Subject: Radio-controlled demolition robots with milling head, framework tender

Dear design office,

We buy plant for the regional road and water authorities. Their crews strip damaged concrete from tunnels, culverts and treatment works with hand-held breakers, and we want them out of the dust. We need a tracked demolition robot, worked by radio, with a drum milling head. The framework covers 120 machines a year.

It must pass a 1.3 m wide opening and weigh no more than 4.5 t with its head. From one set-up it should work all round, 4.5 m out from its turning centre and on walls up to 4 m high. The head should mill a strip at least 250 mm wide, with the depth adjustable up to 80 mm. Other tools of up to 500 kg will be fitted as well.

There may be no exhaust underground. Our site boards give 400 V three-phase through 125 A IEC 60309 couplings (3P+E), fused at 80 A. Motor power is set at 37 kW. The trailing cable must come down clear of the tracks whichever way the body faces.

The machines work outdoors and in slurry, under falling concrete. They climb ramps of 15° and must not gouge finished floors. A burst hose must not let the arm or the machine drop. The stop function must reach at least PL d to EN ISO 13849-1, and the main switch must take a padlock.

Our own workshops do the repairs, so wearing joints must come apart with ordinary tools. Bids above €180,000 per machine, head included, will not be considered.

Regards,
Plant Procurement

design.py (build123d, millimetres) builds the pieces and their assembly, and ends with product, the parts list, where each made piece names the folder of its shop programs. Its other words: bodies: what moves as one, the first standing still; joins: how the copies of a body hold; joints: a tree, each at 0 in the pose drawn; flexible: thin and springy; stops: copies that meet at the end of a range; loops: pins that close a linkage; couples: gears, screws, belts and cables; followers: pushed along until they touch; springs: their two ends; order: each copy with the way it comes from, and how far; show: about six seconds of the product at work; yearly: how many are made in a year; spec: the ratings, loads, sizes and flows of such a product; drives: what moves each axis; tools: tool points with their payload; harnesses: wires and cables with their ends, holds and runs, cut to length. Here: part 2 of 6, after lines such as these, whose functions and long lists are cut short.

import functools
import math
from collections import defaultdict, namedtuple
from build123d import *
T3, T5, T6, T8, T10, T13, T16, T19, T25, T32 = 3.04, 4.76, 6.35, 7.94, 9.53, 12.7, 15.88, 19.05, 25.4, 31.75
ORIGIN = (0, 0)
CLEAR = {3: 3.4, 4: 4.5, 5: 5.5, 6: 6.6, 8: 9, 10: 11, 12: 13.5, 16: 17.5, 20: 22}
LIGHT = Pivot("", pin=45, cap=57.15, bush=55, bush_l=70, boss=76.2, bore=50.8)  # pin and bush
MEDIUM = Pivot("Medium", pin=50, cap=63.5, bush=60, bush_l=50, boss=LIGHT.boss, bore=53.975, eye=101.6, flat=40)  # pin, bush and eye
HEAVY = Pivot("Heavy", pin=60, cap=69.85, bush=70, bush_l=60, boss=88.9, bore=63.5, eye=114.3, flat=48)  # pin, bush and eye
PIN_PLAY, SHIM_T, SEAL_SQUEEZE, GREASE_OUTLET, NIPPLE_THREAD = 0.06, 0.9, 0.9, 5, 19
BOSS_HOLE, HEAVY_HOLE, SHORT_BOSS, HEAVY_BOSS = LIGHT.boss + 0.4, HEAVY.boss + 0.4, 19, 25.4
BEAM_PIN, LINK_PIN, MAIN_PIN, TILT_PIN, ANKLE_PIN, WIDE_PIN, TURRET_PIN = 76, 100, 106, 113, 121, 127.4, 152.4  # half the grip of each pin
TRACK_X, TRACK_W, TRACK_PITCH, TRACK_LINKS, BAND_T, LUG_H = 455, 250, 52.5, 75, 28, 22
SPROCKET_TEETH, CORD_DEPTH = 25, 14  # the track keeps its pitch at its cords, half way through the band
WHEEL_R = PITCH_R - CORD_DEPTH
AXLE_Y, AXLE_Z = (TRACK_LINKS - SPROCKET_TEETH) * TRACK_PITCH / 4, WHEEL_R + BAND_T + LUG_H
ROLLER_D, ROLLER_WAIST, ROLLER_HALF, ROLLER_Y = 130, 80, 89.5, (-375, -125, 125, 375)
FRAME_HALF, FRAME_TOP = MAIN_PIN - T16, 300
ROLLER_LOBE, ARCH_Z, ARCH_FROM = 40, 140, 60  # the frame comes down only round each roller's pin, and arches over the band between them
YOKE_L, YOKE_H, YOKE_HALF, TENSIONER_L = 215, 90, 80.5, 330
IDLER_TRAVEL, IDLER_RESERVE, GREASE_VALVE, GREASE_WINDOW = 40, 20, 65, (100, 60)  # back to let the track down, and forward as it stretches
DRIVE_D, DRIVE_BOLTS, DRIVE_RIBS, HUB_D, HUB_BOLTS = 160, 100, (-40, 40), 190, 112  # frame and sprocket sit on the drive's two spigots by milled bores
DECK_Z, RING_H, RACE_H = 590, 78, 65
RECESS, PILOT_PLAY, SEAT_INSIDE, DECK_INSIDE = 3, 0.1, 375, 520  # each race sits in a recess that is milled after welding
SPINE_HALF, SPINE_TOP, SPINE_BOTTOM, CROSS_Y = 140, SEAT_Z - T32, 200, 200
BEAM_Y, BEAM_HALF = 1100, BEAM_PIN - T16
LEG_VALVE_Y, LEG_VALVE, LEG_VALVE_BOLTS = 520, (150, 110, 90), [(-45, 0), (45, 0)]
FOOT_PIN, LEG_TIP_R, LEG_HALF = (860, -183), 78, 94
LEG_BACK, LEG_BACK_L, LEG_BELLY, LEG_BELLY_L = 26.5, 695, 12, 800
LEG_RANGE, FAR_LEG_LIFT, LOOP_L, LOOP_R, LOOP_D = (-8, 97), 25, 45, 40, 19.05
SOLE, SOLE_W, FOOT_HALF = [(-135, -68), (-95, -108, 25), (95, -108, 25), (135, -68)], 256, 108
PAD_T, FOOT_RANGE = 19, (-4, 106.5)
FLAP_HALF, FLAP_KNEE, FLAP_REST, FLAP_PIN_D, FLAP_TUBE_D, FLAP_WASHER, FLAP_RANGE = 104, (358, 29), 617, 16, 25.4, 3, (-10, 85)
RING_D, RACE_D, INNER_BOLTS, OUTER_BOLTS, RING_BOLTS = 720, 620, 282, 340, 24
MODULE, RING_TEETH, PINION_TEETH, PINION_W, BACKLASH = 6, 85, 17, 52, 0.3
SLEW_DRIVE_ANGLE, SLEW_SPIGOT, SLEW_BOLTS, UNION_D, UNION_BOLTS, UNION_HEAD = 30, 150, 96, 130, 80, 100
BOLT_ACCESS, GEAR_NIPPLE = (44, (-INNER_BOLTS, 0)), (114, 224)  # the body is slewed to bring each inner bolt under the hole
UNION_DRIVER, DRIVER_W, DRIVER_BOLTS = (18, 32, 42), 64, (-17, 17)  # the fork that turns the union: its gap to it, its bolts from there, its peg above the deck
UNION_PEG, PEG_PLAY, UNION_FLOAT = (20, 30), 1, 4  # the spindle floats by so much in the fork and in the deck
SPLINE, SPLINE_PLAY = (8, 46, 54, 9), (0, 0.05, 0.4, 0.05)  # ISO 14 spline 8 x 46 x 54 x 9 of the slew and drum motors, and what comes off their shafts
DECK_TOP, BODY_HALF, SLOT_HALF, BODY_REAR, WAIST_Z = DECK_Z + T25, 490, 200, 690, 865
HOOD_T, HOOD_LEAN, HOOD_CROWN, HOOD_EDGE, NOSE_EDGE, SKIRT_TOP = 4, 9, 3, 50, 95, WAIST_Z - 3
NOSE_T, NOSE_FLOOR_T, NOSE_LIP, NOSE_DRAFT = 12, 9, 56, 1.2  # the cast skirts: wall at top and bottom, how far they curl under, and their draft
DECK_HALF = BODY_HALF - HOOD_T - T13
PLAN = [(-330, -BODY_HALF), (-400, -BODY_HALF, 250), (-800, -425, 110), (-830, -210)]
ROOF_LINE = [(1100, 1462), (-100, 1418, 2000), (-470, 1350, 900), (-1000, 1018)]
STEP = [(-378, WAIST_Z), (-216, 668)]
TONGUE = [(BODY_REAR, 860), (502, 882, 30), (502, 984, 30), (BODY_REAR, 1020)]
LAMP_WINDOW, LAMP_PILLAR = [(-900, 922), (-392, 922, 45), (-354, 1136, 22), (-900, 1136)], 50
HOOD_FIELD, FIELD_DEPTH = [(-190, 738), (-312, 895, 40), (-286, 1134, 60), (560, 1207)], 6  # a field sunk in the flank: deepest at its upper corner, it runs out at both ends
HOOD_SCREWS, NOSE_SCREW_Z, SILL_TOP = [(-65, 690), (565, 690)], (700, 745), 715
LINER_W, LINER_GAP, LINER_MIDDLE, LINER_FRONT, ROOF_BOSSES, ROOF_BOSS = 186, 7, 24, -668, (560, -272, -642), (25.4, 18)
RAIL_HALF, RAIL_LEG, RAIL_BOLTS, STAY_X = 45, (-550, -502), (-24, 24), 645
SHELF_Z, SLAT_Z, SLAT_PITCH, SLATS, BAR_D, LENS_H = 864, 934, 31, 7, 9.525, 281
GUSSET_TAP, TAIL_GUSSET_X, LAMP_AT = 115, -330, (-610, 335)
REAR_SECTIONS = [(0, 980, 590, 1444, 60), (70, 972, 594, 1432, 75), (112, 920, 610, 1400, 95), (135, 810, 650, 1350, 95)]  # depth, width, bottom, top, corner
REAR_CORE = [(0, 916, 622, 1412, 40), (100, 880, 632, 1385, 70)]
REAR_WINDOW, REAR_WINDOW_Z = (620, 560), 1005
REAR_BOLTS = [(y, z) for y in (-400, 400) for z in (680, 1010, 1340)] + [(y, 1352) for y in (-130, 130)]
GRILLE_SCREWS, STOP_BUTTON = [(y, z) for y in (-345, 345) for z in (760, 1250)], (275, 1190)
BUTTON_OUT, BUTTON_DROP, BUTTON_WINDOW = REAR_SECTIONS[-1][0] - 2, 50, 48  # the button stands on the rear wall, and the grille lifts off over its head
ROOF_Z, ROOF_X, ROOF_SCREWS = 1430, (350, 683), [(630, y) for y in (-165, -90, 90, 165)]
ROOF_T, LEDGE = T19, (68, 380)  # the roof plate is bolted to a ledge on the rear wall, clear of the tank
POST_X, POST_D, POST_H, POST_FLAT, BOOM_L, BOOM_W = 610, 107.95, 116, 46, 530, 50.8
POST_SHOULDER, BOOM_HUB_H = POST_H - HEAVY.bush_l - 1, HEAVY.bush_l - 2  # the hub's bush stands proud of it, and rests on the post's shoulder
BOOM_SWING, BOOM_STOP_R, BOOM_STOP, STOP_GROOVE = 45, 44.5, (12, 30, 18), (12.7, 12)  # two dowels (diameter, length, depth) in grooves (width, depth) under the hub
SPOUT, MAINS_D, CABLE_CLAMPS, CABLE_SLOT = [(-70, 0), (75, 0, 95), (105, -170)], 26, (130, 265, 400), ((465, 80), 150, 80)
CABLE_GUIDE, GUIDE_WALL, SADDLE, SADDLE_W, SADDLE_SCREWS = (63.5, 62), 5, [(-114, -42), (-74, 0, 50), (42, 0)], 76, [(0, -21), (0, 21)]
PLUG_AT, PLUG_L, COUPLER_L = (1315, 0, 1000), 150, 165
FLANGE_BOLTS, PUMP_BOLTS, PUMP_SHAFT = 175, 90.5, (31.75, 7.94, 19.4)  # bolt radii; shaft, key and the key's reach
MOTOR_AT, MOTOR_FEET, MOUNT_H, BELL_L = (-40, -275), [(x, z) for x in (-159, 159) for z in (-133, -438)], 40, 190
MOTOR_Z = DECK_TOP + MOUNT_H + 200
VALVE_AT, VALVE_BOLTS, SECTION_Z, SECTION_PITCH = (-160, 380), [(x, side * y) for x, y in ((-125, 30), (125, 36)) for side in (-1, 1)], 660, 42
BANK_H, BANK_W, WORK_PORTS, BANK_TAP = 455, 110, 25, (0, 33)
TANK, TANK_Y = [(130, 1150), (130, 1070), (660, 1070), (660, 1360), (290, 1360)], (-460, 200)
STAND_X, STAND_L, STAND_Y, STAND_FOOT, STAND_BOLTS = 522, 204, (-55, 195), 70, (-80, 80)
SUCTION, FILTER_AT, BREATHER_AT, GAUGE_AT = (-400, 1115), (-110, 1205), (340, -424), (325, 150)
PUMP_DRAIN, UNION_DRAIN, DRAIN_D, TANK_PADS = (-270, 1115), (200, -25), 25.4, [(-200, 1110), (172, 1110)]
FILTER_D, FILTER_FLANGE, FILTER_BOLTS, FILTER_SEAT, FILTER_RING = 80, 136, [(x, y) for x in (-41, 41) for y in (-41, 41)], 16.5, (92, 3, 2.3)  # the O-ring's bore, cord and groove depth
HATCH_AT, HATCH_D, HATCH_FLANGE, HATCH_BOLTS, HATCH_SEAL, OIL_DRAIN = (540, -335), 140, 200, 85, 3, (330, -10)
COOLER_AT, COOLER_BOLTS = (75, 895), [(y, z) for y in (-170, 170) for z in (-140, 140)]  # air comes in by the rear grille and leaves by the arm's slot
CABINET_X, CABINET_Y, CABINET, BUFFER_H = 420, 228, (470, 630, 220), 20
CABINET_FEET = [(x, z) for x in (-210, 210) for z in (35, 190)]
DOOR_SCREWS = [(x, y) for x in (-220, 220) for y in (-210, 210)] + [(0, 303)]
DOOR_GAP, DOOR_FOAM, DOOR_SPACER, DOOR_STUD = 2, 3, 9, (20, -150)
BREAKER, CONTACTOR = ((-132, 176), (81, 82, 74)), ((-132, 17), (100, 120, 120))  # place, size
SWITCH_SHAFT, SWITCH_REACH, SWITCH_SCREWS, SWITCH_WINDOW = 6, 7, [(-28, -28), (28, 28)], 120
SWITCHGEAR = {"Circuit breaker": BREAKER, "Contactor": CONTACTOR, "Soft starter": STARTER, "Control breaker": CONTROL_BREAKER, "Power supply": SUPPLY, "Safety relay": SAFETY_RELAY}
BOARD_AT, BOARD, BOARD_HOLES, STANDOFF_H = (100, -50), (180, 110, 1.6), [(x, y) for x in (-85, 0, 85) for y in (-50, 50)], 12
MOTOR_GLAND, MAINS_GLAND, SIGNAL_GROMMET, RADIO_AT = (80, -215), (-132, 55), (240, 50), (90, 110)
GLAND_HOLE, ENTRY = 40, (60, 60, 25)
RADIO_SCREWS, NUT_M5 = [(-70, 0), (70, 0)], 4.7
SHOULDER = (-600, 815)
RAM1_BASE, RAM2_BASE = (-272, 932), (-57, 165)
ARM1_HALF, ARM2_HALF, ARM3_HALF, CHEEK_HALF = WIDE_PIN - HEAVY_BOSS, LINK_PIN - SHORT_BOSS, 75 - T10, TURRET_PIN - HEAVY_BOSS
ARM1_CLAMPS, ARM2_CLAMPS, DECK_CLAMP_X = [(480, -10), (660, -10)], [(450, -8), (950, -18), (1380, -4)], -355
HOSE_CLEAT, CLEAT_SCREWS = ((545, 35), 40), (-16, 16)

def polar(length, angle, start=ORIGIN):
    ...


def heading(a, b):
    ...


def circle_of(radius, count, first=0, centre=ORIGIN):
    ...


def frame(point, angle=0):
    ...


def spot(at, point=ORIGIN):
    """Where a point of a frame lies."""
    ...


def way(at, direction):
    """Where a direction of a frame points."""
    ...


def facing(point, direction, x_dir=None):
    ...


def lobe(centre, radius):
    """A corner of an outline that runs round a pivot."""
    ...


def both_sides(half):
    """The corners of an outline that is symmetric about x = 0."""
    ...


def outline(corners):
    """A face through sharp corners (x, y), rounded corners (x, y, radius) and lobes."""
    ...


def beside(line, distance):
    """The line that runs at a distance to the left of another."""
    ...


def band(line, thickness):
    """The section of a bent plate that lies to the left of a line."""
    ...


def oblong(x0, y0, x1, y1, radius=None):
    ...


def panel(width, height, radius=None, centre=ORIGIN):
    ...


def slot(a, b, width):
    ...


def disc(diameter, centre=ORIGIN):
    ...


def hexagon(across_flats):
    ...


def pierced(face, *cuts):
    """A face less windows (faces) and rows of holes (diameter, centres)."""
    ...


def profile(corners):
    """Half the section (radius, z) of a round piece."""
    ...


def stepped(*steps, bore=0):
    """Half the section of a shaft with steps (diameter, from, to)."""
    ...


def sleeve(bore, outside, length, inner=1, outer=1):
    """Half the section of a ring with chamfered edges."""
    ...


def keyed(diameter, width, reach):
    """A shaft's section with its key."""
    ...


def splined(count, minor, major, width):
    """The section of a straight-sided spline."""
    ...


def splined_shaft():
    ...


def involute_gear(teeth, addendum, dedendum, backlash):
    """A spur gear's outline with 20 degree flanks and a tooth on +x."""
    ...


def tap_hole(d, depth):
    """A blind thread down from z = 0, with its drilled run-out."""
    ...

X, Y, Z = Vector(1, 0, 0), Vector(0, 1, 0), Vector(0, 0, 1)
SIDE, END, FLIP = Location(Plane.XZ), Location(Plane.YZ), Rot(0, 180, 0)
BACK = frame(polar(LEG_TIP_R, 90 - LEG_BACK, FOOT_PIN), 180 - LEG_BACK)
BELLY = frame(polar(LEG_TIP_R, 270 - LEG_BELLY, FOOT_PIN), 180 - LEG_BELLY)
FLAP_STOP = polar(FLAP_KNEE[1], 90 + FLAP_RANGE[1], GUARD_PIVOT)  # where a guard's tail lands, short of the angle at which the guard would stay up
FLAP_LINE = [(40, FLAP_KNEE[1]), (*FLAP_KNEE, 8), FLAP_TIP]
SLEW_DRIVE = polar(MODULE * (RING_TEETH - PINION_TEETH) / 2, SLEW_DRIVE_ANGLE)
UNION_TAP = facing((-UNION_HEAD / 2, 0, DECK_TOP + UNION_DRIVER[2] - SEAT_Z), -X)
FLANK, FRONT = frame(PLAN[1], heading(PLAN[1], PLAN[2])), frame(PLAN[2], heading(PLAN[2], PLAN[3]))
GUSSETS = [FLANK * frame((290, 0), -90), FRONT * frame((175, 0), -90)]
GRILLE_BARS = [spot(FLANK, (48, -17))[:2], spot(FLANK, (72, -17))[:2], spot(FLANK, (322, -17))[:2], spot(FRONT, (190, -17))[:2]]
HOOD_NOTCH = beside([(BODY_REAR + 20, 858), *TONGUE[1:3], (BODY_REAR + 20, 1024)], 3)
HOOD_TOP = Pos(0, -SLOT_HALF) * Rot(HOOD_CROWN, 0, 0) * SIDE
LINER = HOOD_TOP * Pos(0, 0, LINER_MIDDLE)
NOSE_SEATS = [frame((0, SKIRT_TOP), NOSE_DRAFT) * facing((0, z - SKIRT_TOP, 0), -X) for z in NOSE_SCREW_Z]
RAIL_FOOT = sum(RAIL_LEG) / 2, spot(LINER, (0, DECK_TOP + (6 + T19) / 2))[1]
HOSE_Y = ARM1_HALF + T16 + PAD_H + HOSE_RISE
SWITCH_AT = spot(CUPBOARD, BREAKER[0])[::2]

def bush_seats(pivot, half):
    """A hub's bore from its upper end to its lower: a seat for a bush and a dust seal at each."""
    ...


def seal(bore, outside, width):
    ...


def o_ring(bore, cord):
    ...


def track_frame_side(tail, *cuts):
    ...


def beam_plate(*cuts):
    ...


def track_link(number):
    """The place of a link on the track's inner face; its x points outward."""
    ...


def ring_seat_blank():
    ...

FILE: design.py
def make_ring_seat():
    with BuildPart() as piece:
        add(ring_seat_blank())
        extrude(Pos(0, 0, T32) * pierced(disc(RACE_D), disc(SEAT_INSIDE)), -RECESS, mode=Mode.SUBTRACT)
    return piece.part


def make_cross_plate():
    with BuildPart() as piece:
        extrude(outline([(SPINE_HALF, SPINE_BOTTOM), (TRACK_X - MAIN_PIN, 150), (TRACK_X - MAIN_PIN, FRAME_TOP - 10), (300, SPINE_TOP), (SPINE_HALF, SPINE_TOP)]), T25)
    return piece.part


def make_outer_track_plate():
    return track_frame_side([(ROLLER_Y[-1] + ARCH_FROM, FRAME_TOP, 20)], panel(*GREASE_WINDOW, 25, (YOKE_L + T19 + GREASE_VALVE - AXLE_Y, AXLE_Z)))


def make_inner_track_plate():
    return track_frame_side([lobe((AXLE_Y, AXLE_Z), 135), (430, FRAME_TOP, 60)], (DRIVE_D + PILOT_PLAY, [(AXLE_Y, AXLE_Z)]),
                            (CLEAR[12], circle_of(DRIVE_BOLTS, 8, centre=(AXLE_Y, AXLE_Z))))


def make_drive_rib():
    with BuildPart() as piece:
        extrude(outline([(0, CROSS_Y + T25 / 2), (0, AXLE_Y - 82), (-40, AXLE_Y - 82, 15), (-90, CROSS_Y + T25 / 2)]), T16 / 2, both=True)
    return piece.part


def make_track_frame_top():
    with BuildPart() as piece:
        extrude(oblong(-FRAME_HALF - 8, -420, FRAME_HALF + 8, 410), T10)
    return piece.part


def make_tensioner_bulkhead():
    with BuildPart() as piece:
        extrude(pierced(oblong(-FRAME_HALF, -50, FRAME_HALF, FRAME_TOP - AXLE_Z), disc(CLEAR[16])), T19)
    return piece.part


def make_outer_beam_plate():
    return beam_plate()


def make_inner_beam_plate():
    return beam_plate(oblong(-112, 250, 112, SPINE_TOP - 8, 25))


def make_beam_floor():
    with BuildPart() as piece:
        extrude(pierced(panel(440, 2 * BEAM_HALF), disc(30)), T10)
    return piece.part


def make_guard_stop():
    with BuildPart() as piece:
        extrude(panel(2 * round(FLAP_STOP[0] + 5), 2 * BEAM_HALF), T10)
    return piece.part


def make_guard_tube():
    with BuildPart() as piece:
        extrude(pierced(disc(FLAP_TUBE_D), disc(FLAP_PIN_D + 0.4)), FLAP_HALF - 1, both=True)
    return piece.part


def make_track_roller():
    with BuildPart() as piece:
        tread = [(ROLLER_WAIST / 2, 39), (ROLLER_D / 2, 39), (ROLLER_D / 2, ROLLER_HALF - 3), (ROLLER_D / 2 - 3, ROLLER_HALF)]
        revolve(profile([*[(r, -z) for r, z in reversed(tread)], *tread, *bush_seats(LIGHT, ROLLER_HALF)]))
    return piece.part


def make_idler_wheel():
    with BuildPart() as piece:
        extrude(pierced(disc(2 * WHEEL_R), disc(BOSS_HOLE), (70, circle_of(112, 6))), T32 / 2, both=True)
    return piece.part


def make_yoke_arm():
    with BuildPart() as piece:
        extrude(pierced(outline([lobe(ORIGIN, YOKE_H / 2), (YOKE_L + T10, -YOKE_H / 2), (YOKE_L + T10, YOKE_H / 2)]), disc(LIGHT.pin)), T8)
    return piece.part


def make_yoke_back():
    with BuildPart() as piece:
        extrude(pierced(panel(2 * YOKE_HALF, YOKE_H), disc(CLEAR[16])), T19)
    return piece.part


def make_sprocket():
    with BuildPart() as piece:
        tooth = outline([(WHEEL_R - 2, -11.5), (WHEEL_R + 21, -5, 3), (WHEEL_R + 21, 5, 3), (WHEEL_R - 2, 11.5)])
        with BuildSketch():
            add(pierced(disc(2 * WHEEL_R), disc(HUB_D + PILOT_PLAY), (CLEAR[12], circle_of(HUB_BOLTS, 8))))
            with PolarLocations(0, SPROCKET_TEETH, -90):
                add(tooth)
        extrude(amount=T25 / 2, both=True)
    return piece.part


def make_rubber_track():
    with BuildPart() as piece:
        inside = slot((-AXLE_Y, 0), (AXLE_Y, 0), 2 * WHEEL_R)
        extrude(pierced(slot((-AXLE_Y, 0), (AXLE_Y, 0), 2 * (WHEEL_R + BAND_T)), inside), TRACK_W / 2, both=True)
        guide = pierced(inside, slot((-AXLE_Y, 0), (AXLE_Y, 0), 2 * (WHEEL_R - 22)))
        extrude([(Pos(0, 0, z) * guide).face() for z in (-36, 18)], 18)
        lug = outline([(BAND_T - 2, -17), (BAND_T + LUG_H, -11), (BAND_T + LUG_H, 11), (BAND_T - 2, 17)])
        extrude([track_link(k + shift) * Pos(0, 0, z) * lug for k in range(TRACK_LINKS) for shift, z in ((0.25, 20), (0.75, -TRACK_W / 2))], TRACK_W / 2 - 20)
        extrude([track_link(k) * oblong(-3, -14, BAND_T + 3, 14) for k in range(TRACK_LINKS)], 14, both=True, mode=Mode.SUBTRACT)
    return piece.part


def make_track_tensioner():
    with BuildPart() as piece:
        revolve(stepped((88, 50, 92), *[(86 - 26 * (k % 2 == 0), 92 + 15 * k, 107 + 15 * k) for k in range(15)], (88, 317, TENSIONER_L)))
        extrude(facing((30, 0, GREASE_VALVE), X) * hexagon(19), 40)
        extrude(disc(45.1), 190, mode=Mode.SUBTRACT)
        with Locations((0, 0, TENSIONER_L)):
            Hole(16 / 2, 25)
    return piece.part


def make_tensioner_rod():
    with BuildPart() as piece:
        extrude(disc(45), 145)
        extrude(disc(16), 25, mode=Mode.SUBTRACT)
    return piece.part


def make_travel_motor():
    with BuildPart() as piece:
        revolve(stepped((DRIVE_D - 30, -100, -60), (DRIVE_D, -60, 0), (230, 0, 22), (120, 22, 150)))
        chamfer(piece.faces().filter_by(Plane.XY).sort_by(Axis.Z)[1].outer_wire().edge(), 1.5)
        extrude([disc(12, at) for at in circle_of(DRIVE_BOLTS, 8)], 22, mode=Mode.SUBTRACT)
    return piece.part


def make_travel_hub():
    with BuildPart() as piece:
        revolve(stepped((HUB_D, 23 - FRAME_HALF, -T25 / 2 - 22), (250, -T25 / 2 - 22, -T25 / 2), (HUB_D, -T25 / 2, 100), (HUB_D - 40, 100, 110)))
        chamfer(piece.faces().filter_by(Plane.XY).sort_by(Axis.Z)[-2].outer_wire().edge(), 1.5)
        revolve(stepped((120.1, -FRAME_HALF, 150.5 - FRAME_HALF)), mode=Mode.SUBTRACT)
        extrude([disc(12, at) for at in circle_of(HUB_BOLTS, 8)], -40, mode=Mode.SUBTRACT)
    return piece.part


def make_leg_valve():
    with BuildPart() as piece:
        extrude(panel(*LEG_VALVE[:2], 6), -LEG_VALVE[2])
        extrude([Pos(0, 0, -LEG_VALVE[2]) * disc(36, (x, y)) for x in (-40, 40) for y in (-25, 25)], -40)
        extrude([disc(10, at) for at in LEG_VALVE_BOLTS], -20, mode=Mode.SUBTRACT)
    return piece.part


# Outriggers


def make_leg_side():
    with BuildPart() as piece:
        extrude(pierced(outline([lobe(ORIGIN, 62), (*spot(BELLY, (LEG_BELLY_L, 0))[:2], 200), lobe(FOOT_PIN, LEG_TIP_R),
                                 (*spot(BACK, (LEG_BACK_L + 5, 0))[:2], 5), (238, 108, 45), (-20, 178, 25)]), (BOSS_HOLE, [ORIGIN, FOOT_PIN])), T8)
    return piece.part


def make_leg_back():
    with BuildPart() as piece:
        extrude(oblong(0, -LEG_HALF, LEG_BACK_L, LEG_HALF), T8)
    return piece.part


def make_leg_belly():
    with BuildPart() as piece:
        extrude(oblong(40, -LEG_HALF, LEG_BELLY_L - 70, LEG_HALF), T8)
    return piece.part


def make_lashing_loop():
    with BuildPart() as piece:
        with BuildLine():
            Line((LOOP_L, LOOP_R), (0, LOOP_R))
            CenterArc(ORIGIN, LOOP_R, 90, 180)
            Line((0, -LOOP_R), (LOOP_L, -LOOP_R))
        sweep(facing((LOOP_L, LOOP_R, 0), X) * disc(LOOP_D))
    return piece.part


def make_foot_lug():
    with BuildPart() as piece:
        sole = SOLE[1][1] + T10
        extrude(pierced(outline([(-82, sole), (82, sole), lobe(ORIGIN, 52)]), disc(MEDIUM.pin + 0.4)), T13)
    return piece.part


def make_foot_sole():
    with BuildPart() as piece:
        extrude(band(SOLE, T10), SOLE_W / 2, both=True)
    return piece.part


def make_foot_pad():
    with BuildPart() as piece:
        extrude(band(SOLE, -PAD_T), SOLE_W / 2 + 4, both=True)
    return piece.part


def make_leg_guard_top():
    with BuildPart() as piece:
        extrude(band(FLAP_LINE, T5), FLAP_HALF, both=True)
        extrude(band([(0, FLAP_KNEE[1]), FLAP_LINE[0]], T5), BEAM_HALF - 3, both=True)
    return piece.part


def make_leg_guard_side():
    with BuildPart() as piece:
        extrude(pierced(outline([lobe(ORIGIN, 28), *beside(FLAP_LINE, T5), (604, -138), (545, -104, 20), (480, -108, 20), (375, -55, 40), (200, -66, 200)]), disc(FLAP_PIN_D + 0.3)), T5)
    return piece.part


def make_guard_pin():
    with BuildPart() as piece:
        grip = 2 * (FLAP_HALF + T5) + FLAP_WASHER + 0.2
        revolve(stepped((FLAP_TUBE_D, -5, 0), (FLAP_PIN_D, 0, grip), (12, grip, grip + 1.5), (FLAP_PIN_D, grip + 1.5, grip + 7)))
        chamfer([piece.faces().sort_by(Axis.Z)[k].edge() for k in (0, -1)], 1)
    return piece.part


# Slew ring, slew drive and rotary union


def make_slew_bearing_inner_ring():
    with BuildPart() as piece:
        extrude(pierced(disc(RACE_D - PILOT_PLAY), Rot(0, 0, SLEW_DRIVE_ANGLE) * involute_gear(RING_TEETH, 1.25, 0.8, -BACKLASH), (CLEAR[16], circle_of(INNER_BOLTS, RING_BOLTS))), RACE_H)
    return piece.part


def make_slew_bearing_outer_ring():
    with BuildPart() as piece:
        extrude(pierced(disc(RING_D), disc(RACE_D)), -RACE_H)
        extrude([disc(16, at) for at in circle_of(OUTER_BOLTS, RING_BOLTS)], -32, mode=Mode.SUBTRACT)
    return piece.part


def make_slew_motor():
    with BuildPart() as piece:
        revolve(stepped((SLEW_SPIGOT, -20, 0), (220, 0, 20), (160, 20, 190), (140, 190, 240), (120, 240, 315)))
        extrude(Pos(0, 0, 315) * panel(120, 120, 10), 50)
        extrude([disc(CLEAR[12], at) for at in circle_of(SLEW_BOLTS, 8)], 20, mode=Mode.SUBTRACT)
        revolve(stepped((65.1, -T25, 100)), mode=Mode.SUBTRACT)
    return piece.part


def make_slew_motor_shaft():
    with BuildPart() as piece:
        extrude(splined_shaft(), 0.5 - PINION_W)
        extrude(disc(65), 132)
        with Locations((0, 0, -PINION_W)):
            Hole(12 / 2, 26)
    return piece.part


def make_slew_pinion():
    with BuildPart() as piece:
        extrude(pierced(involute_gear(PINION_TEETH, 1, 1.25, BACKLASH), disc(SPLINE[1])), PINION_W)
        chamfer([e for e in piece.edges().filter_by(GeomType.CIRCLE) if abs(e.radius - SPLINE[1] / 2) < 0.01], 1)
        extrude(splined(*SPLINE), PINION_W, mode=Mode.SUBTRACT)
    return piece.part


def make_rotary_union_body():
    with BuildPart() as piece:
        revolve(stepped((UNION_D, -250, 0), (190, 0, 16)))
        revolve(stepped((80.1, -220, 16)), mode=Mode.SUBTRACT)
        extrude([disc(CLEAR[12], at) for at in circle_of(UNION_BOLTS, 4)], 16, mode=Mode.SUBTRACT)
    return piece.part


def make_rotary_union_spindle():
    with BuildPart() as piece:
        revolve(stepped((80, -219.5, 430)))
        extrude(Pos(0, 0, 70) * panel(UNION_HEAD, UNION_HEAD, 12), 310)
        extrude(UNION_TAP * disc(16), -26, mode=Mode.SUBTRACT)
    return piece.part


def make_union_driver():
    with BuildPart() as piece:
        _, reach, height = UNION_DRIVER
        extrude(band([(0, height + 16), (0, 0, 13), (reach + 16, 0)], T6), DRIVER_W / 2, both=True)
        extrude(Plane.ZY * slot((0, height - 3), (0, height + 30), UNION_PEG[0] + 2 * PEG_PLAY), 10, both=True, mode=Mode.SUBTRACT)
        with Locations(*[facing((reach, 0, z), Y) for z in DRIVER_BOLTS]):
            Hole(CLEAR[10] / 2, 10)
    return piece.part


def make_union_peg():
    with BuildPart() as piece:
        d, length = UNION_PEG
        revolve(stepped((16, -22, 0), (d, 0, length), (30, length, length + 14)))
        extrude(Pos(0, 0, length + 14) * hexagon(10), -8, mode=Mode.SUBTRACT)
    return piece.part


def make_union_collar():
    with BuildPart() as piece:
        extrude(pierced(panel(UNION_HEAD + 32, UNION_HEAD + 32, 28), panel(UNION_HEAD, UNION_HEAD, 12)), 3)  # keeps dust out of the slew gear
    return piece.part


# Turret and its covers

def roof_seat(x, depth=0):
    """A place on the straight of the roof's line that passes x, at a depth under it; its z points out."""
    front, rear = next((b, a) for a, b in zip(ROOF_LINE, ROOF_LINE[1:]) if b[0] < x)
    slope = heading(front, rear)
    return frame(front, slope) * facing(((x - front[0]) / math.cos(math.radians(slope)), -depth, 0), Y, X)


def liner_line(depth):
    """The roof's line from the rear wall to the liner's front, at a depth under the liner's top."""
    rear, front = (spot(roof_seat(x))[:2] for x in (BODY_REAR - T13 - 8, LINER_FRONT))
    return beside([rear, *ROOF_LINE[1:3], front], HOOD_T + LINER_GAP + depth)


@functools.cache
def hood_form(inset):
    """The left hood as a solid, inset from its outer face: x rearward, y up, z outward."""
    squeeze = math.cos(math.radians(HOOD_LEAN))
    plan = [(c[0] * squeeze, *c[1:]) for c in [(1000, -BODY_HALF), *PLAN[1:3], spot(FRONT, (300, 0))[:2]]]
    roof = beside(ROOF_LINE, inset)
    run_out = frame(HOOD_FIELD[0], heading(HOOD_FIELD[0], HOOD_FIELD[-1]))
    floor = Pos(0, 0, BODY_HALF - inset) * run_out * Rot(-math.degrees(FIELD_DEPTH / spot(run_out.inverse(), HOOD_FIELD[2][:2])[1]), 0, 0) * run_out.inverse()
    field = [polar(-60, heading(*HOOD_FIELD[:2]), HOOD_FIELD[0]), *HOOD_FIELD[1:3], polar(60, heading(*HOOD_FIELD[2:]), HOOD_FIELD[3])]
    with BuildPart() as form:
        extrude(SIDE.inverse() * Pos(0, 0, WAIST_Z) * Rot(0, HOOD_LEAN, 0) * outline([*beside(plan, -inset), (1000, plan[-1][1])]), 900, both=True)
        extrude(SIDE.inverse() * HOOD_TOP * outline([*roof, (roof[-1][0], 500), (roof[0][0], 500)]), 600, both=True, mode=Mode.INTERSECT)
        top = [e for f in form.faces() if f.normal_at().Y > 0.6 for e in f.edges()]
        wall = [e for f in form.faces() if abs(f.normal_at().Y) < 0.3 and f.normal_at().Z > 0.06 for e in f.edges()]
        fillet([e for e in top if any(e.is_same(other) for other in wall)], HOOD_EDGE - inset)
        loft([floor * Pos(0, 0, z) * outline(beside(field, 5 * z)) for z in (0, FIELD_DEPTH + 2)], ruled=True, mode=Mode.SUBTRACT)
    return form.part


@functools.cache
def skirt_form(inside):
    """The left nose skirt's outside or inside as a solid: x rearward, y up, z outward."""
    wall, floor, draft = (NOSE_T, NOSE_FLOOR_T, 0) if inside else (0, 0, NOSE_DRAFT)
    with BuildPart() as form:
        extrude(skirt_plan(wall), SKIRT_TOP - DECK_Z + 10 - floor, dir=-Y, taper=draft)
        fillet([e for e in form.faces().sort_by(Axis.Y)[0].edges() if e.center().Z > SLOT_HALF and e.center().X < STEP[1][0]], NOSE_EDGE - floor)
    return form.part


def skirt_plan(inset):
    plan = [(STEP[1][0] + 70, -BODY_HALF), *PLAN[1:3], spot(FRONT, (300, 0))[:2]]
    return SIDE.inverse() * Pos(0, 0, SKIRT_TOP) * outline([*beside(plan, -inset), (plan[0][0], plan[-1][1])])


def hood(mirrored):
    with BuildPart() as piece:
        add(hood_form(0))
        add(hood_form(HOOD_T), mode=Mode.SUBTRACT)
        extrude(Pos(0, 0, SLOT_HALF) * outline([(-900, WAIST_Z), (*STEP[0], 15), STEP[1], (BODY_REAR - 2, STEP[1][1]), (BODY_REAR - 2, 1500), (-900, 1500)]), BODY_HALF, mode=Mode.INTERSECT)
        extrude([outline(HOOD_NOTCH), *[disc(CLEAR[10] + 3, at) for at in HOOD_SCREWS]], BODY_HALF + 10, mode=Mode.SUBTRACT)
        with BuildPart(mode=Mode.SUBTRACT):
            extrude(outline(LAMP_WINDOW), BODY_HALF + 10)
            extrude(Plane.ZY * oblong(SLOT_HALF + LAMP_PILLAR, LAMP_WINDOW[0][1], BODY_HALF + 50, LAMP_WINDOW[-1][1], 15), 900, mode=Mode.INTERSECT)
        with Locations(*[SIDE.inverse() * LINER * roof_seat(x) for x in ROOF_BOSSES]):
            Hole((CLEAR[10] + 3) / 2, 10)
        if mirrored:
            extrude(panel(SWITCH_WINDOW, SWITCH_WINDOW, 25, SWITCH_AT), BODY_HALF + 10, mode=Mode.SUBTRACT)
            mirror(about=Plane.YZ, mode=Mode.REPLACE)
    return piece.part


def skirt_casting():
    with BuildPart() as piece:
        add(skirt_form(False))
        add(skirt_form(True), mode=Mode.SUBTRACT)
        extrude(skirt_plan(NOSE_LIP), SKIRT_TOP, dir=-Y, mode=Mode.SUBTRACT)
        edge = [(x - 2, y - 3) for x, y in (STEP[1], polar(-20, heading(*STEP), STEP[0]))]
        extrude(Pos(0, 0, SLOT_HALF) * outline([(-900, 0), (edge[0][0], 0), *edge, (-900, edge[1][1])]), BODY_HALF, mode=Mode.INTERSECT)
    return piece.part


def skirt(mirrored):
    with BuildPart() as piece:
        add(skirt_casting())
        with Locations(*[SIDE.inverse() * at * SIDE * seat for at in GUSSETS for seat in NOSE_SEATS]):
            Hole((CLEAR[8] + 2) / 2, NOSE_T)
        if mirrored:
            mirror(about=Plane.YZ, mode=Mode.REPLACE)
    return piece.part


def rear_sections(sections):
    return [Pos(0, 0, depth) * oblong(-width / 2, bottom, width / 2, top, corner) for depth, width, bottom, top, corner in sections]


def rear_frame_form():
    """The outside of the rear frame: x across, y up, z rearward from the parting."""
    with BuildPart() as form:
        loft(rear_sections(REAR_SECTIONS), ruled=True)
        loft([Pos(0, REAR_WINDOW_Z, z) * panel(REAR_WINDOW[0] + wider, REAR_WINDOW[1] + wider, 40 + wider / 2) for z, wider in ((0, 0), (REAR_SECTIONS[-1][0], 12))], mode=Mode.SUBTRACT)
    return form.part


def rear_frame_hollow():
    with BuildPart() as core:
        loft(rear_sections(REAR_CORE), ruled=True)
        extrude([panel(REAR_WINDOW[0] + 56, REAR_WINDOW[1] + 56, 68, (0, REAR_WINDOW_Z)), *[disc(44, at) for at in REAR_BOLTS]], REAR_CORE[-1][0], mode=Mode.SUBTRACT)
        fillet(core.faces().sort_by(Axis.Z)[-1].edges(), 4)
    return core.part


def other_side(at):
    """The place of a symmetric piece on the body's right side."""
    origin, x_dir, z_dir = ((v[0], -v[1], v[2]) for v in (spot(at), way(at, X), way(at, Z)))
    return facing(origin, z_dir, x_dir)


def bridge(length, width, height):
    """A channel that stands on its two edges, along x from 0."""
    with BuildPart() as piece:
        extrude(Plane.YZ * band(both_sides([(width / 2, 0), (width / 2, height, 11)]), T5), length)
    return piece.part


def deck_blank():
    with BuildPart() as piece:
        half = [(BODY_REAR, DECK_HALF), (-212, DECK_HALF), (-212, 425, 10), (-400, 425), (-745, 368, 60), (-775, TURRET_PIN, 10), (-575, TURRET_PIN, 15),
                (-575, CHEEK_HALF - 6, 10), (-530, CHEEK_HALF - 6, 30)]
        extrude(pierced(outline(half + [(c[0], -c[1], *c[2:]) for c in reversed(half)]),
                        panel(UNION_HEAD + 2 * UNION_FLOAT, UNION_HEAD + 2 * UNION_FLOAT, 14), (CLEAR[16], circle_of(OUTER_BOLTS, RING_BOLTS)),
                        (SLEW_SPIGOT + PILOT_PLAY, [SLEW_DRIVE]), (12, circle_of(SLEW_BOLTS, 8, centre=SLEW_DRIVE)), disc(*BOLT_ACCESS), (8, [GEAR_NIPPLE]),
                        (16, [(MOTOR_AT[0] - z, MOTOR_AT[1] - x) for x, z in MOTOR_FEET]),
                        (12, [(VALVE_AT[0] + x, VALVE_AT[1] + y) for x, y in VALVE_BOLTS]),
                        (12, [(STAND_X + x, y + side * (STAND_FOOT - 22)) for x in STAND_BOLTS for y, side in zip(STAND_Y, (1, -1))]),
                        (12, [(RAIL_FOOT[0], side * RAIL_FOOT[1] + y) for side in (-1, 1) for y in RAIL_BOLTS]),
                        (10, [(CABINET_X - x, CABINET_Y + z) for x, z in CABINET_FEET] + [(-UNION_HEAD / 2 - sum(UNION_DRIVER[:2]), y) for y in DRIVER_BOLTS]),
                        (8, [(DECK_CLAMP_X, side * (HOSE_Y + y)) for side in (-1, 1) for y in (38, 66)])), T25)
    return piece.part


def make_deck():
    with BuildPart() as piece:
        add(deck_blank())
        extrude(pierced(disc(RING_D + PILOT_PLAY), disc(DECK_INSIDE)), RECESS, mode=Mode.SUBTRACT)
    return piece.part

def make_access_plug():
    with BuildPart() as piece:
        revolve(stepped((BOLT_ACCESS[0], -14, 0), (BOLT_ACCESS[0] + 8, 0, 3)))
    return piece.part


def turret_cheek(heel, window):
    """heel: where its rear edge runs into the tail. window: the hoses' way through it."""
    with BuildPart() as piece:
        tail = [(45, DECK_TOP), (45, 640), (-5, 687, 50), heel]  # carries the arm's moment past the middle of the slew ring
        extrude(pierced(outline([(-560, DECK_TOP), *tail, lobe(RAM1_BASE, 66), lobe(SHOULDER, 70)]),
                        (HEAVY_HOLE, [SHOULDER, RAM1_BASE]), slot((-412, 800), (-378, 800), 60), oblong(*window, 30)), T25)
    return piece.part


def make_turret_cheek():
    return turret_cheek((-122, 687, 100), (-318, 636, -200, 768))


def make_right_turret_cheek():
    return turret_cheek((-58, 687, 50), (-225, 636, -145, 785))


def make_sill():
    with BuildPart() as piece:
        extrude(pierced(oblong(STEP[1][0] + 2, DECK_Z, BODY_REAR, SILL_TOP), (10, HOOD_SCREWS)), T13)
    return piece.part


def make_rear_wall():
    with BuildPart() as piece:
        extrude(pierced(outline(both_sides([(DECK_HALF, DECK_TOP), (DECK_HALF, 1419, 50), (SLOT_HALF, 1437)])), (CLEAR[16], REAR_BOLTS), panel(250, 320, 25, COOLER_AT),
                        (CLEAR[10], [(COOLER_AT[0] + y, COOLER_AT[1] + z) for y, z in COOLER_BOLTS]), panel(170, 260, 25, (-220, MOTOR_Z + 10)),
                        (FILTER_FLANGE + 24, [FILTER_AT]), (60, [STOP_BUTTON]), (CLEAR[12] + 1, TANK_PADS)), T13)
    return piece.part


def make_side_bumper():
    with BuildPart() as piece:
        extrude(outline(TONGUE), T16)
    return piece.part


def make_hood_stay():
    with BuildPart() as piece:
        reach, half = BODY_REAR - T13 - spot(roof_seat(STAY_X, HOOD_T + LINER_GAP + T5 + T16))[0], RAIL_HALF - 6
        extrude(pierced(outline([(-18, -half, 10), (reach, -half), (reach, half), (-18, half, 10)]), (10, [(0, y) for y in RAIL_BOLTS])), -T16)
    return piece.part


def make_roof_liner():
    with BuildPart() as piece:
        extrude(band(liner_line(0), T5), LINER_W / 2, both=True)
        extrude([*[roof_seat(x) * disc(ROOF_BOSS[0] + 0.4) for x in ROOF_BOSSES], *[roof_seat(STAY_X) * disc(CLEAR[10] + 1, (0, y)) for y in RAIL_BOLTS]], -30, mode=Mode.SUBTRACT)
    return piece.part


def make_roof_rail():
    with BuildPart() as piece:
        top, (front, rear), foot = liner_line(T5), RAIL_LEG, DECK_TOP + 6
        belly = [(rear, 1266, 60), (-170, 1345, 300), (350, 1372, 40), (410, 1400, 40), (top[0][0], 1408)]  # it steps up over the tank's hatch
        extrude(outline([*top, polar(15, -58, top[-1]), (front, 1180, 40), (front, foot), (rear, foot), *belly]), T10)
    return piece.part


def make_rail_foot():
    with BuildPart() as piece:
        extrude(pierced(panel(RAIL_LEG[1] - RAIL_LEG[0], 2 * RAIL_HALF - 0.8), (CLEAR[12] + 0.5, [(0, y) for y in RAIL_BOLTS])), T19)
    return piece.part


def make_roof_boss():
    return seal(10, *ROOF_BOSS)


def make_nose_gusset():
    with BuildPart() as piece:
        notch = [(100, SHELF_Z), (86, SHELF_Z - 18, 15), (46, SHELF_Z - 18, 15), (32, SHELF_Z)]  # the elbow cylinder's pin is drawn through it
        extrude(outline([(75, DECK_TOP), (170, DECK_TOP), (135, SHELF_Z), *notch, (NOSE_T, SHELF_Z), (NOSE_T, 680)]), T16 / 2, both=True)
        with Locations(facing((GUSSET_TAP, SHELF_Z, 0), Y), *[seat * Pos(0, 0, 1 - NOSE_FLOOR_T) for seat in NOSE_SEATS]):
            add(tap_hole(8, 19), mode=Mode.SUBTRACT)
    return piece.part


def make_tail_gusset():
    with BuildPart() as piece:
        extrude(outline([(68, DECK_TOP), (125, DECK_TOP), (40, 760, 10), (NOSE_T, 760), (NOSE_T, 680)]), T16 / 2, both=True)  # backs the skirt's rear end
    return piece.part


def make_left_hood():
    return hood(False)


def make_right_hood():
    return hood(True)


def make_left_nose_skirt():
    return skirt(False)


def make_right_nose_skirt():
    return skirt(True)


def make_rear_frame():
    with BuildPart() as piece:
        add(rear_frame_form())
        add(rear_frame_hollow(), mode=Mode.SUBTRACT)
        with Locations(*[facing((*at, 0), -Z) for at in REAR_BOLTS]):
            add(tap_hole(16, 32), mode=Mode.SUBTRACT)
        with Locations(*[(*at, REAR_SECTIONS[-1][0]) for at in GRILLE_SCREWS]):
            add(tap_hole(8, 18), mode=Mode.SUBTRACT)
    return piece.part


def make_rear_grille():
    with BuildPart() as piece:
        extrude(pierced(panel(730, 620, 50, (0, REAR_WINDOW_Z)), *[slot((y - 80, z), (y + 80, z), 11) for y in (-200, 0, 200) for z in range(760, 1150, 24)],
                        (CLEAR[8], GRILLE_SCREWS), (BUTTON_WINDOW, [STOP_BUTTON])), T3)
    return piece.part


def make_stop_bracket():
    with BuildPart() as piece:
        extrude(band([(0, -BUTTON_DROP), (BUTTON_OUT, -BUTTON_DROP, 11), (BUTTON_OUT, 28)], T5), 28, both=True)
        with Locations(facing((BUTTON_OUT, 0, 0), X)):
            Hole(22.5 / 2, 10)
    return piece.part


def make_lamp_shelf():
    with BuildPart() as piece:
        extrude(pierced(outline([*beside(PLAN, -7), (-560, PLAN[-1][1]), (-560, -385, 20), (PLAN[0][0], -420)]), (BAR_D + 1.3, GRILLE_BARS),
                        (CLEAR[8] + 1, [spot(at, (GUSSET_TAP, 0)) for at in GUSSETS]), (CLEAR[8], [(LAMP_AT[0], -LAMP_AT[1])])), T6 / 2, both=True)
    return piece.part


def make_grille_slat():
    with BuildPart() as piece:
        extrude(pierced(band(beside([(-368, -BODY_HALF), *PLAN[1:]], -7), -20), (BAR_D + 1.3, GRILLE_BARS)), T6 / 2, both=True)
    return piece.part


def make_grille_bar():
    with BuildPart() as piece:
        extrude(disc(BAR_D), 266)
    return piece.part


def make_lamp_lens():
    with BuildPart() as piece:
        extrude(Pos(45, 0) * band(beside([spot(FLANK, (-15, 0))[:2], PLAN[2], spot(FRONT, (155, 0))[:2]], -32), -4), LENS_H / 2, both=True)
    return piece.part


def make_work_lamp():
    with BuildPart() as piece:
        extrude(disc(36), 120)
        extrude(facing((-30, 0, 170), X) * panel(110, 100, 15), 60)
        extrude(disc(8), 16, mode=Mode.SUBTRACT)
    return piece.part


def make_roof_ledge():
    with BuildPart() as piece:
        extrude(pierced(panel(*LEDGE, centre=(BODY_REAR - T13 - LEDGE[0] / 2, 0)), (16, ROOF_SCREWS)), -T32)
    return piece.part


def make_roof_plate():
    with BuildPart() as piece:
        extrude(pierced(oblong(ROOF_X[0], 3 - SLOT_HALF, ROOF_X[1] - T13, SLOT_HALF - 3, 10), (CLEAR[16], ROOF_SCREWS), panel(CABLE_SLOT[2], CABLE_SLOT[1], 35, CABLE_SLOT[0])), ROOF_T)
    return piece.part


def make_roof_grommet():
    with BuildPart() as piece:
        extrude(Pos(0, 0, -3) * pierced(panel(CABLE_SLOT[2] + 8, CABLE_SLOT[1] + 8, 39), panel(CABLE_SLOT[2] - 8, CABLE_SLOT[1] - 8, 31)), ROOF_T + 6)
        extrude(pierced(panel(200, 200), panel(CABLE_SLOT[2], CABLE_SLOT[1], 35)), ROOF_T, mode=Mode.SUBTRACT)
    return piece.part


def cable_post_blank():
    with BuildPart() as piece:
        revolve(stepped((POST_D, 0, POST_SHOULDER), (HEAVY.pin - PIN_PLAY, POST_SHOULDER, POST_H)))
        chamfer(piece.faces().sort_by(Axis.Z)[-1].edge(), 1)
    return piece.part


def make_cable_post():
    with BuildPart() as piece:
        add(cable_post_blank())
        r, depth = BOOM_STOP[0] / 2, BOOM_STOP[2] + 1
        for at in circle_of(BOOM_STOP_R, 2, 90):
            revolve(Pos(*at, POST_SHOULDER) * profile([(0, 0), (r, 0), (r, -depth), (0, -depth - 0.6 * r)]), Axis((*at, 0), Z), mode=Mode.SUBTRACT)
        with Locations(*[(*at, POST_H) for at in SADDLE_SCREWS]):
            add(tap_hole(8, 16), mode=Mode.SUBTRACT)
    return piece.part


def make_stop_dowel():
    with BuildPart() as piece:
        extrude(disc(BOOM_STOP[0]), BOOM_STOP[1])
        chamfer(piece.edges().filter_by(GeomType.CIRCLE), 1.2)
    return piece.part


def stop_grooves():
    """From and to, in degrees, of the middle lines of the grooves under the cable arm's hub."""
    half = BOOM_SWING - math.degrees((STOP_GROOVE[0] - BOOM_STOP[0]) / 2 / BOOM_STOP_R)
    return [(middle - half, middle + half) for middle in (90, 270)]


def boom_hub_blank():
    with BuildPart() as piece:
        revolve(sleeve(HEAVY.bush, POST_D, BOOM_HUB_H))
    return piece.part


def make_cable_arm_hub():
    with BuildPart() as piece:
        add(boom_hub_blank())
        extrude(oblong(POST_FLAT, -POST_D / 2, POST_D, POST_D / 2), BOOM_HUB_H, mode=Mode.SUBTRACT)
        with BuildSketch():
            for start, end in stop_grooves():
                SlotArc(Edge.make_circle(BOOM_STOP_R, start_angle=start, end_angle=end), STOP_GROOVE[0])
        extrude(amount=STOP_GROOVE[1], mode=Mode.SUBTRACT)
    return piece.part


def make_cable_guide():
    with BuildPart() as piece:
        width, length = CABLE_GUIDE
        extrude(pierced(panel(width, width, 6), panel(width - 2 * GUIDE_WALL, width - 2 * GUIDE_WALL, 1)), length)
    return piece.part


def make_guide_grommet():
    with BuildPart() as piece:
        hole, length = CABLE_GUIDE[0] - 2 * GUIDE_WALL, CABLE_GUIDE[1]
        extrude(Pos(0, 0, -3) * pierced(panel(hole + 6, hole + 6, 4), panel(hole - 4, hole - 4, 4)), length + 6)
        extrude(pierced(panel(100, 100), panel(hole, hole, 1)), length, mode=Mode.SUBTRACT)
    return piece.part


def make_cable_saddle():
    with BuildPart() as piece:
        extrude(band(SADDLE, T5), SADDLE_W / 2, both=True)
        with Locations(*[facing((x, 0, z), Y) for x, z in SADDLE_SCREWS]):
            Hole(CLEAR[8] / 2, 10)
    return piece.part


def make_cable_arm():
    with BuildPart() as piece:
        extrude(pierced(panel(BOOM_W, BOOM_W, 6), panel(BOOM_W - 10, BOOM_W - 10, 1)), BOOM_L)
        with Locations(*[facing((x, BOOM_W / 2, z), Y) for z in CABLE_CLAMPS for x in CLEAT_SCREWS]):
            Hole(5 / 2, 8)
    return piece.part


def make_cable_spout():
    with BuildPart() as piece:
        extrude(band(SPOUT, T8), BOOM_W / 2 - 2, both=True)
        with Locations(*[frame(SPOUT[2], heading(SPOUT[1], SPOUT[2])) * facing((-20, 0, z), Y) for z in CLEAT_SCREWS]):
            Hole(5 / 2, 10)
    return piece.part


def make_cable_clamp():
    with BuildPart() as piece:
        extrude(Plane.YZ * pierced(oblong(-24, 0, 24, 38), disc(MAINS_D, (0, 20))), 14, both=True)
        extrude([disc(5.2, (0, y)) for y in CLEAT_SCREWS], 38, mode=Mode.SUBTRACT)
    return piece.part


def make_mains_plug():
    with BuildPart() as piece:
        revolve(profile([(0, 0), (26, 0), (28, -50), (36, -55), (44, -120), (62, -125), (62, -PLUG_L), (0, -PLUG_L)]))
    return piece.part


def make_mains_coupler():
    with BuildPart() as piece:
        revolve(profile([(0, 0), (56, 0), (56, -20), (44, -28), (38, -110), (27, -125), (25, -COUPLER_L), (0, -COUPLER_L)]))
    return piece.part


# Power unit, valves, tank and cooler


def make_pump_motor():
    with BuildPart() as piece:
        revolve(stepped((380, -700, -570), (330, -570, -90), (290, -90, -20), (400, -20, 0), (300, 0, 5)))
        extrude([Pos(0, 0, -570) * Rot(0, 0, angle) * oblong(160, -3, 190, 3) for angle in range(-15, 160, 15)], 480)
        for side in (-1, 1):
            extrude(Pos(0, 0, -480) * outline([(side * x, y) for x, y in ((70, -200), (190, -200), (190, -178), (115, -178), (115, -100), (70, -100))]), 390)
        extrude(Pos(0, 0, -385) * oblong(-265, -110, -120, 40, 10), 130)
        extrude([facing((x, -200, z), Y) * disc(18.5) for x, z in MOTOR_FEET], 22, mode=Mode.SUBTRACT)
        extrude([disc(18.5, at) for at in circle_of(FLANGE_BOLTS, 4, 45)], -20, mode=Mode.SUBTRACT)
        revolve(stepped((60.1, -600, -480), (201, -480, -120), (60.1, -120, 5)), mode=Mode.SUBTRACT)
    return piece.part


def make_pump_motor_rotor():
    with BuildPart() as piece:
        revolve(stepped((60, -599, -479.5), (200, -479.5, -120.5), (60, -120.5, 45)))
        extrude(Pos(0, 0, 45) * keyed(55, 16, 31.5), 65)
    return piece.part


def make_bell_housing():
    with BuildPart() as piece:
        revolve(profile([(150.05, 0), (200, 0), (200, 26), (152, 26), (108, BELL_L), (63.55, BELL_L), (63.55, BELL_L - 25), (102, BELL_L - 25), (142, 8), (150.05, 8)]))
        extrude([disc(16, at) for at in circle_of(FLANGE_BOLTS, 4, 45)], 26, mode=Mode.SUBTRACT)
        extrude([Pos(0, 0, BELL_L) * disc(16, at) for at in circle_of(PUMP_BOLTS, 2, 90)], -25, mode=Mode.SUBTRACT)
    return piece.part


def make_jaw_coupling():
    with BuildPart() as piece:
        revolve(stepped((98, 45, 95), (120, 95, 145), (80, 145, 178)))
        extrude(keyed(55.03, 16.03, 31.8), 112, mode=Mode.SUBTRACT)
        extrude(keyed(PUMP_SHAFT[0] + 0.03, PUMP_SHAFT[1] + 0.03, PUMP_SHAFT[2] + 0.3), 178, mode=Mode.SUBTRACT)
    return piece.part


def make_hydraulic_pump():
    with BuildPart() as piece:
        revolve(stepped((127, -10, 0), (135, 0, 80)))
        extrude(pierced(outline([lobe((0, -PUMP_BOLTS), 20), (78, 0, 70), lobe((0, PUMP_BOLTS), 20), (-78, 0, 70)]), (CLEAR[16], circle_of(PUMP_BOLTS, 2, 90))), 20)
        extrude(Pos(0, 0, 80) * panel(150, 170, 14), 180)
        revolve(stepped((40.1, -10, 200)), mode=Mode.SUBTRACT)
    return piece.part


def make_pump_shaft():
    with BuildPart() as piece:
        revolve(stepped((40, -12, 199.5)))
        extrude(Pos(0, 0, -12) * keyed(*PUMP_SHAFT), -44)
    return piece.part


def make_motor_mount():
    with BuildPart() as piece:
        revolve(stepped((16, -20, 0), (70, 0, MOUNT_H)))
        extrude(Pos(0, 0, MOUNT_H) * disc(16), -22, mode=Mode.SUBTRACT)
    return piece.part


def make_valve_bank():
    with BuildPart() as piece:
        extrude(Plane.XZ * outline(both_sides([(105, 19), (105, 0), (145, 0), (145, 16), (112, 16), (112, 24)])), BANK_W / 2 - 5, both=True)
        extrude([disc(CLEAR[12], at) for at in VALVE_BOLTS], 16, mode=Mode.SUBTRACT)
        extrude(Pos(0, 0, 19) * panel(150, BANK_W - 6), BANK_H - 19)
        for z in (SECTION_Z - DECK_TOP + SECTION_PITCH * k for k in range(10)):
            extrude(Pos(0, 0, z) * panel(160, BANK_W, 6), SECTION_PITCH / 2 - 1, both=True)
            extrude(facing((80, 0, z), X, Y) * panel(44, 36, 5), 70)
        extrude(Pos(0, 0, BANK_H) * disc(12, BANK_TAP), -15, mode=Mode.SUBTRACT)
    return piece.part


def make_pressure_sensor():
    with BuildPart() as piece:
        revolve(stepped((12, -10, 0), (20, 0, 50)))
        extrude(hexagon(22), 10)
    return piece.part


def make_tank_shell():
    with BuildPart() as piece:
        extrude(band([TANK[0], (*TANK[1], 11), (*TANK[2], 11), (TANK[3][0], TANK[3][1] - T5)], T5), TANK_Y[1] - TANK_Y[0])
        with Locations(facing((TANK[0][0], SUCTION[1], TANK_Y[1] - SUCTION[0]), X)):
            Hole(38.5 / 2, 10)
        with Locations(facing((TANK[2][0], FILTER_AT[1], TANK_Y[1] - FILTER_AT[0]), X, Z)):
            Hole(FILTER_D / 2 + 1, 10)
        with Locations(facing((TANK[0][0], PUMP_DRAIN[1], TANK_Y[1] - PUMP_DRAIN[0]), X), facing((UNION_DRAIN[0], TANK[1][1], TANK_Y[1] - UNION_DRAIN[1]), Y)):
            Hole(DRAIN_D / 2 + 0.2, 10)
        with Locations(facing((OIL_DRAIN[0], TANK[1][1], TANK_Y[1] - OIL_DRAIN[1]), Y)):
            Hole(CLEAR[20] / 2, 10)
    return piece.part


def make_tank_lid():
    with BuildPart() as piece:
        extrude(band([TANK[3], (*TANK[4], 11), polar(T5, heading(TANK[0], TANK[4]) + 90, (TANK[0][0] + 3, TANK[0][1]))], T5), TANK_Y[1] - TANK_Y[0])
        with Locations(*[facing((x, TANK[3][1], TANK_Y[1] - y), Y) for x, y in (BREATHER_AT, GAUGE_AT)]):
            Hole(CLEAR[20] / 2, 10)
        with Locations(facing((HATCH_AT[0], TANK[3][1], TANK_Y[1] - HATCH_AT[1]), Y)):
            Hole(HATCH_D / 2 - 4, 10)
    return piece.part


def make_tank_end():
    with BuildPart() as piece:
        extrude(outline([(*c, 6) for c in beside([TANK[-1], *TANK, TANK[0]], -6)[1:-1]]), T5)
    return piece.part


def make_tank_stand():
    with BuildPart() as piece:
        extrude(band([(0, TANK[1][1]), (0, DECK_TOP, 15), (STAND_FOOT, DECK_TOP)], T6), STAND_L / 2, both=True)
        with Locations(*[facing((STAND_FOOT - 22, DECK_TOP, z), Y) for z in STAND_BOLTS]):
            Hole((CLEAR[12] + 1) / 2, 10)
    return piece.part


def make_suction_valve():
    with BuildPart() as piece:
        extrude(disc(38.1), 40)
        extrude(Pos(0, 0, 10) * hexagon(50), 24)
    return piece.part


def make_drain_port():
    with BuildPart() as piece:
        extrude(pierced(disc(DRAIN_D), disc(7.5)), 35)
    return piece.part


def make_tie_bridge():
    with BuildPart() as piece:
        extrude(Plane.XZ * pierced(oblong(-14, 0, 14, 7), oblong(-8, -1, 8, 4)), 4, both=True)
    return piece.part


def make_tank_pad():
    with BuildPart() as piece:
        extrude(pierced(disc(38.1), disc(12)), BODY_REAR - T13 - TANK[2][0])
    return piece.part


def filter_flange(thickness):
    with BuildPart() as piece:
        extrude(pierced(disc(FILTER_FLANGE), disc(FILTER_D + 8), (8, FILTER_BOLTS)), thickness)  # welded inside and out, so that no bolt hole reaches the oil
    return piece.part


def make_filter_flange():
    return filter_flange(FILTER_SEAT)


def make_filter_ring():
    return o_ring(*FILTER_RING[:2])


def make_hatch_flange():
    with BuildPart() as piece:
        extrude(pierced(disc(HATCH_FLANGE), disc(HATCH_D), (8, circle_of(HATCH_BOLTS, 6, 30))), T16)
    return piece.part


def make_hatch_gasket():
    with BuildPart() as piece:
        extrude(pierced(disc(HATCH_FLANGE), disc(HATCH_D), (CLEAR[8], circle_of(HATCH_BOLTS, 6, 30))), HATCH_SEAL)
    return piece.part


def make_hatch_cover():
    with BuildPart() as piece:
        extrude(pierced(disc(HATCH_FLANGE), (CLEAR[8], circle_of(HATCH_BOLTS, 6, 30))), T10)
    return piece.part


def make_oil_drain_valve():
    with BuildPart() as piece:
        revolve(stepped((20, -11, 0), (19, 0, 40)))
        extrude(hexagon(27), 12)
    return piece.part


def make_tank_socket():
    with BuildPart() as piece:
        extrude(pierced(disc(38.1), disc(20)), 12)
    return piece.part


def make_tank_breather():
    with BuildPart() as piece:
        revolve(stepped((20, -11, 0), (60, 0, 32)))
    return piece.part


def make_oil_sensor():
    with BuildPart() as piece:
        revolve(stepped((12, -240, -11), (20, -11, 0)))
        extrude(hexagon(30), 24)
    return piece.part


def make_return_filter():
    with BuildPart() as piece:
        revolve(stepped((FILTER_D, -240, 0), (FILTER_D + 4, 0, 125)))
        extrude(pierced(disc(FILTER_FLANGE), (CLEAR[8], FILTER_BOLTS)), 10)
        extrude(pierced(disc(FILTER_RING[0] + 7), disc(FILTER_RING[0] - 1)), FILTER_RING[2], mode=Mode.SUBTRACT)
    return piece.part


def make_oil_cooler():
    with BuildPart() as piece:
        extrude(panel(380, 325, 8), 95)
        extrude([Pos(0, 0, 95) * panel(330, 8, centre=(0, y)) for y in range(-120, 121, 20)], -8, mode=Mode.SUBTRACT)
        extrude(pierced(disc(236, (0, -35)), (62, circle_of(78, 7, centre=(0, -35)))), -60)
        extrude([disc(10, at) for at in COOLER_BOLTS], 20, mode=Mode.SUBTRACT)
    return piece.part


# Electrical cabinet

def switchgear_screws(unit):
    return [(side * (unit[1][0] / 2 + 9), side * (unit[1][1] / 2 - 12)) for side in (-1, 1)]


def switchgear(unit):
    width, height, depth = unit[1]
    with BuildPart() as piece:
        extrude(pierced(panel(width + 34, height, 4), (CLEAR[5], switchgear_screws(unit))), 6)
        extrude(panel(width, height, 4), depth - 20)
        extrude(panel(width, height - 50, 4), depth)
    return piece.part


def grommet(neck, flange, height, cables):
    with BuildPart() as piece:
        extrude(disc(flange), height)
        extrude(neck, -T3)
        extrude(Pos(0, 0, -T3) * disc(flange), -4)
        extrude([disc(d, at) for d, at in cables], 20, both=True, mode=Mode.SUBTRACT)
    return piece.part


def make_cabinet_shell():
    with BuildPart() as piece:
        width, height, depth = CABINET
        extrude(Plane.YZ * band([(-height / 2, depth), (-height / 2, -T3, 7), (height / 2, -T3, 7), (height / 2, depth)], T3), width / 2, both=True)
        extrude(disc(GLAND_HOLE, MOTOR_GLAND), -T3, mode=Mode.SUBTRACT)
        extrude([facing((x, -height / 2, z), Y) * disc(CLEAR[10] + 1) for x, z in CABINET_FEET], T3, mode=Mode.SUBTRACT)
        on_top = [(GLAND_HOLE, MAINS_GLAND), *[(CLEAR[5], (RADIO_AT[0] + x, RADIO_AT[1])) for x, _ in RADIO_SCREWS]]
        extrude([facing((x, height / 2, z), -Y) * disc(d) for d, (x, z) in on_top], T3, mode=Mode.SUBTRACT)
    return piece.part


def make_mounting_plate():
    with BuildPart() as piece:
        extrude(pierced(outline([(-205, -240, 8), (-55, -240, 8), (-55, -115, 8), (200, -115, 8), (200, 15, 8), (125, 15, 8), (125, 235, 8), (-205, 235, 8)]),
                        (5, [(unit[0][0] + x, unit[0][1] + y) for unit in SWITCHGEAR.values() for x, y in switchgear_screws(unit)]),
                        (3, [(BOARD_AT[0] + x, BOARD_AT[1] + y) for x, y in BOARD_HOLES])), T8)
    return piece.part


def make_cabinet_end():
    with BuildPart() as piece:
        extrude(pierced(oblong(-CABINET[1] / 2, -T3, CABINET[1] / 2, CABINET[2]), panel(*ENTRY, SIGNAL_GROMMET)), T3)
    return piece.part


def make_cabinet_rim():
    with BuildPart() as piece:
        extrude(pierced(panel(CABINET[0] + 2 * T3, CABINET[1]), panel(CABINET[0] - 54, CABINET[1] - 44, 10), (5, DOOR_SCREWS)), T5)
    return piece.part


def make_cabinet_gasket():
    with BuildPart() as piece:
        extrude(pierced(panel(CABINET[0], CABINET[1] - 6, 8), panel(CABINET[0] - 54, CABINET[1] - 44, 10), (DOOR_SPACER + 0.5, DOOR_SCREWS)), DOOR_FOAM)
    return piece.part


def make_door_spacer():
    return seal(5.3, DOOR_SPACER, DOOR_GAP)


def make_cabinet_door():
    with BuildPart() as piece:
        extrude(pierced(panel(CABINET[0], CABINET[1] - 6, 8), (CLEAR[5] + 0.5, DOOR_SCREWS),
                        disc(22.5, BREAKER[0]), (CLEAR[5], [spot(frame(BREAKER[0]), at) for at in SWITCH_SCREWS])), T3)
    return piece.part


def make_cabinet_buffer():
    with BuildPart() as piece:
        revolve(stepped((10, -18, 0), (40, 0, BUFFER_H)))
        extrude(Pos(0, 0, 4) * disc(10), BUFFER_H, mode=Mode.SUBTRACT)
    return piece.part


def make_circuit_breaker():
    with BuildPart() as piece:
        add(switchgear(BREAKER))
        extrude(Pos(0, 0, BREAKER[1][2]) * pierced(panel(54, 32, 4), disc(12.1)), 25)
    return piece.part


def make_breaker_shaft():
    with BuildPart() as piece:
        revolve(stepped((12, BREAKER[1][2], BREAKER[1][2] + 35)))
        extrude(Pos(0, 0, BREAKER[1][2]) * panel(SWITCH_SHAFT, SWITCH_SHAFT), CABINET[2] + T5 + DOOR_GAP + T3 + SWITCH_REACH - T8 - BREAKER[1][2])
        chamfer(piece.faces().sort_by(Axis.Z)[-1].edges(), 1)
    return piece.part


def make_switch_bezel():
    with BuildPart() as piece:
        extrude(pierced(panel(72, 72, 6), disc(20.1), (CLEAR[5], SWITCH_SCREWS)), 6)
        revolve(stepped((62, 6, 12), bore=20.1))
        revolve(stepped((40.1, 3.9, 9.1)), mode=Mode.SUBTRACT)
    return piece.part
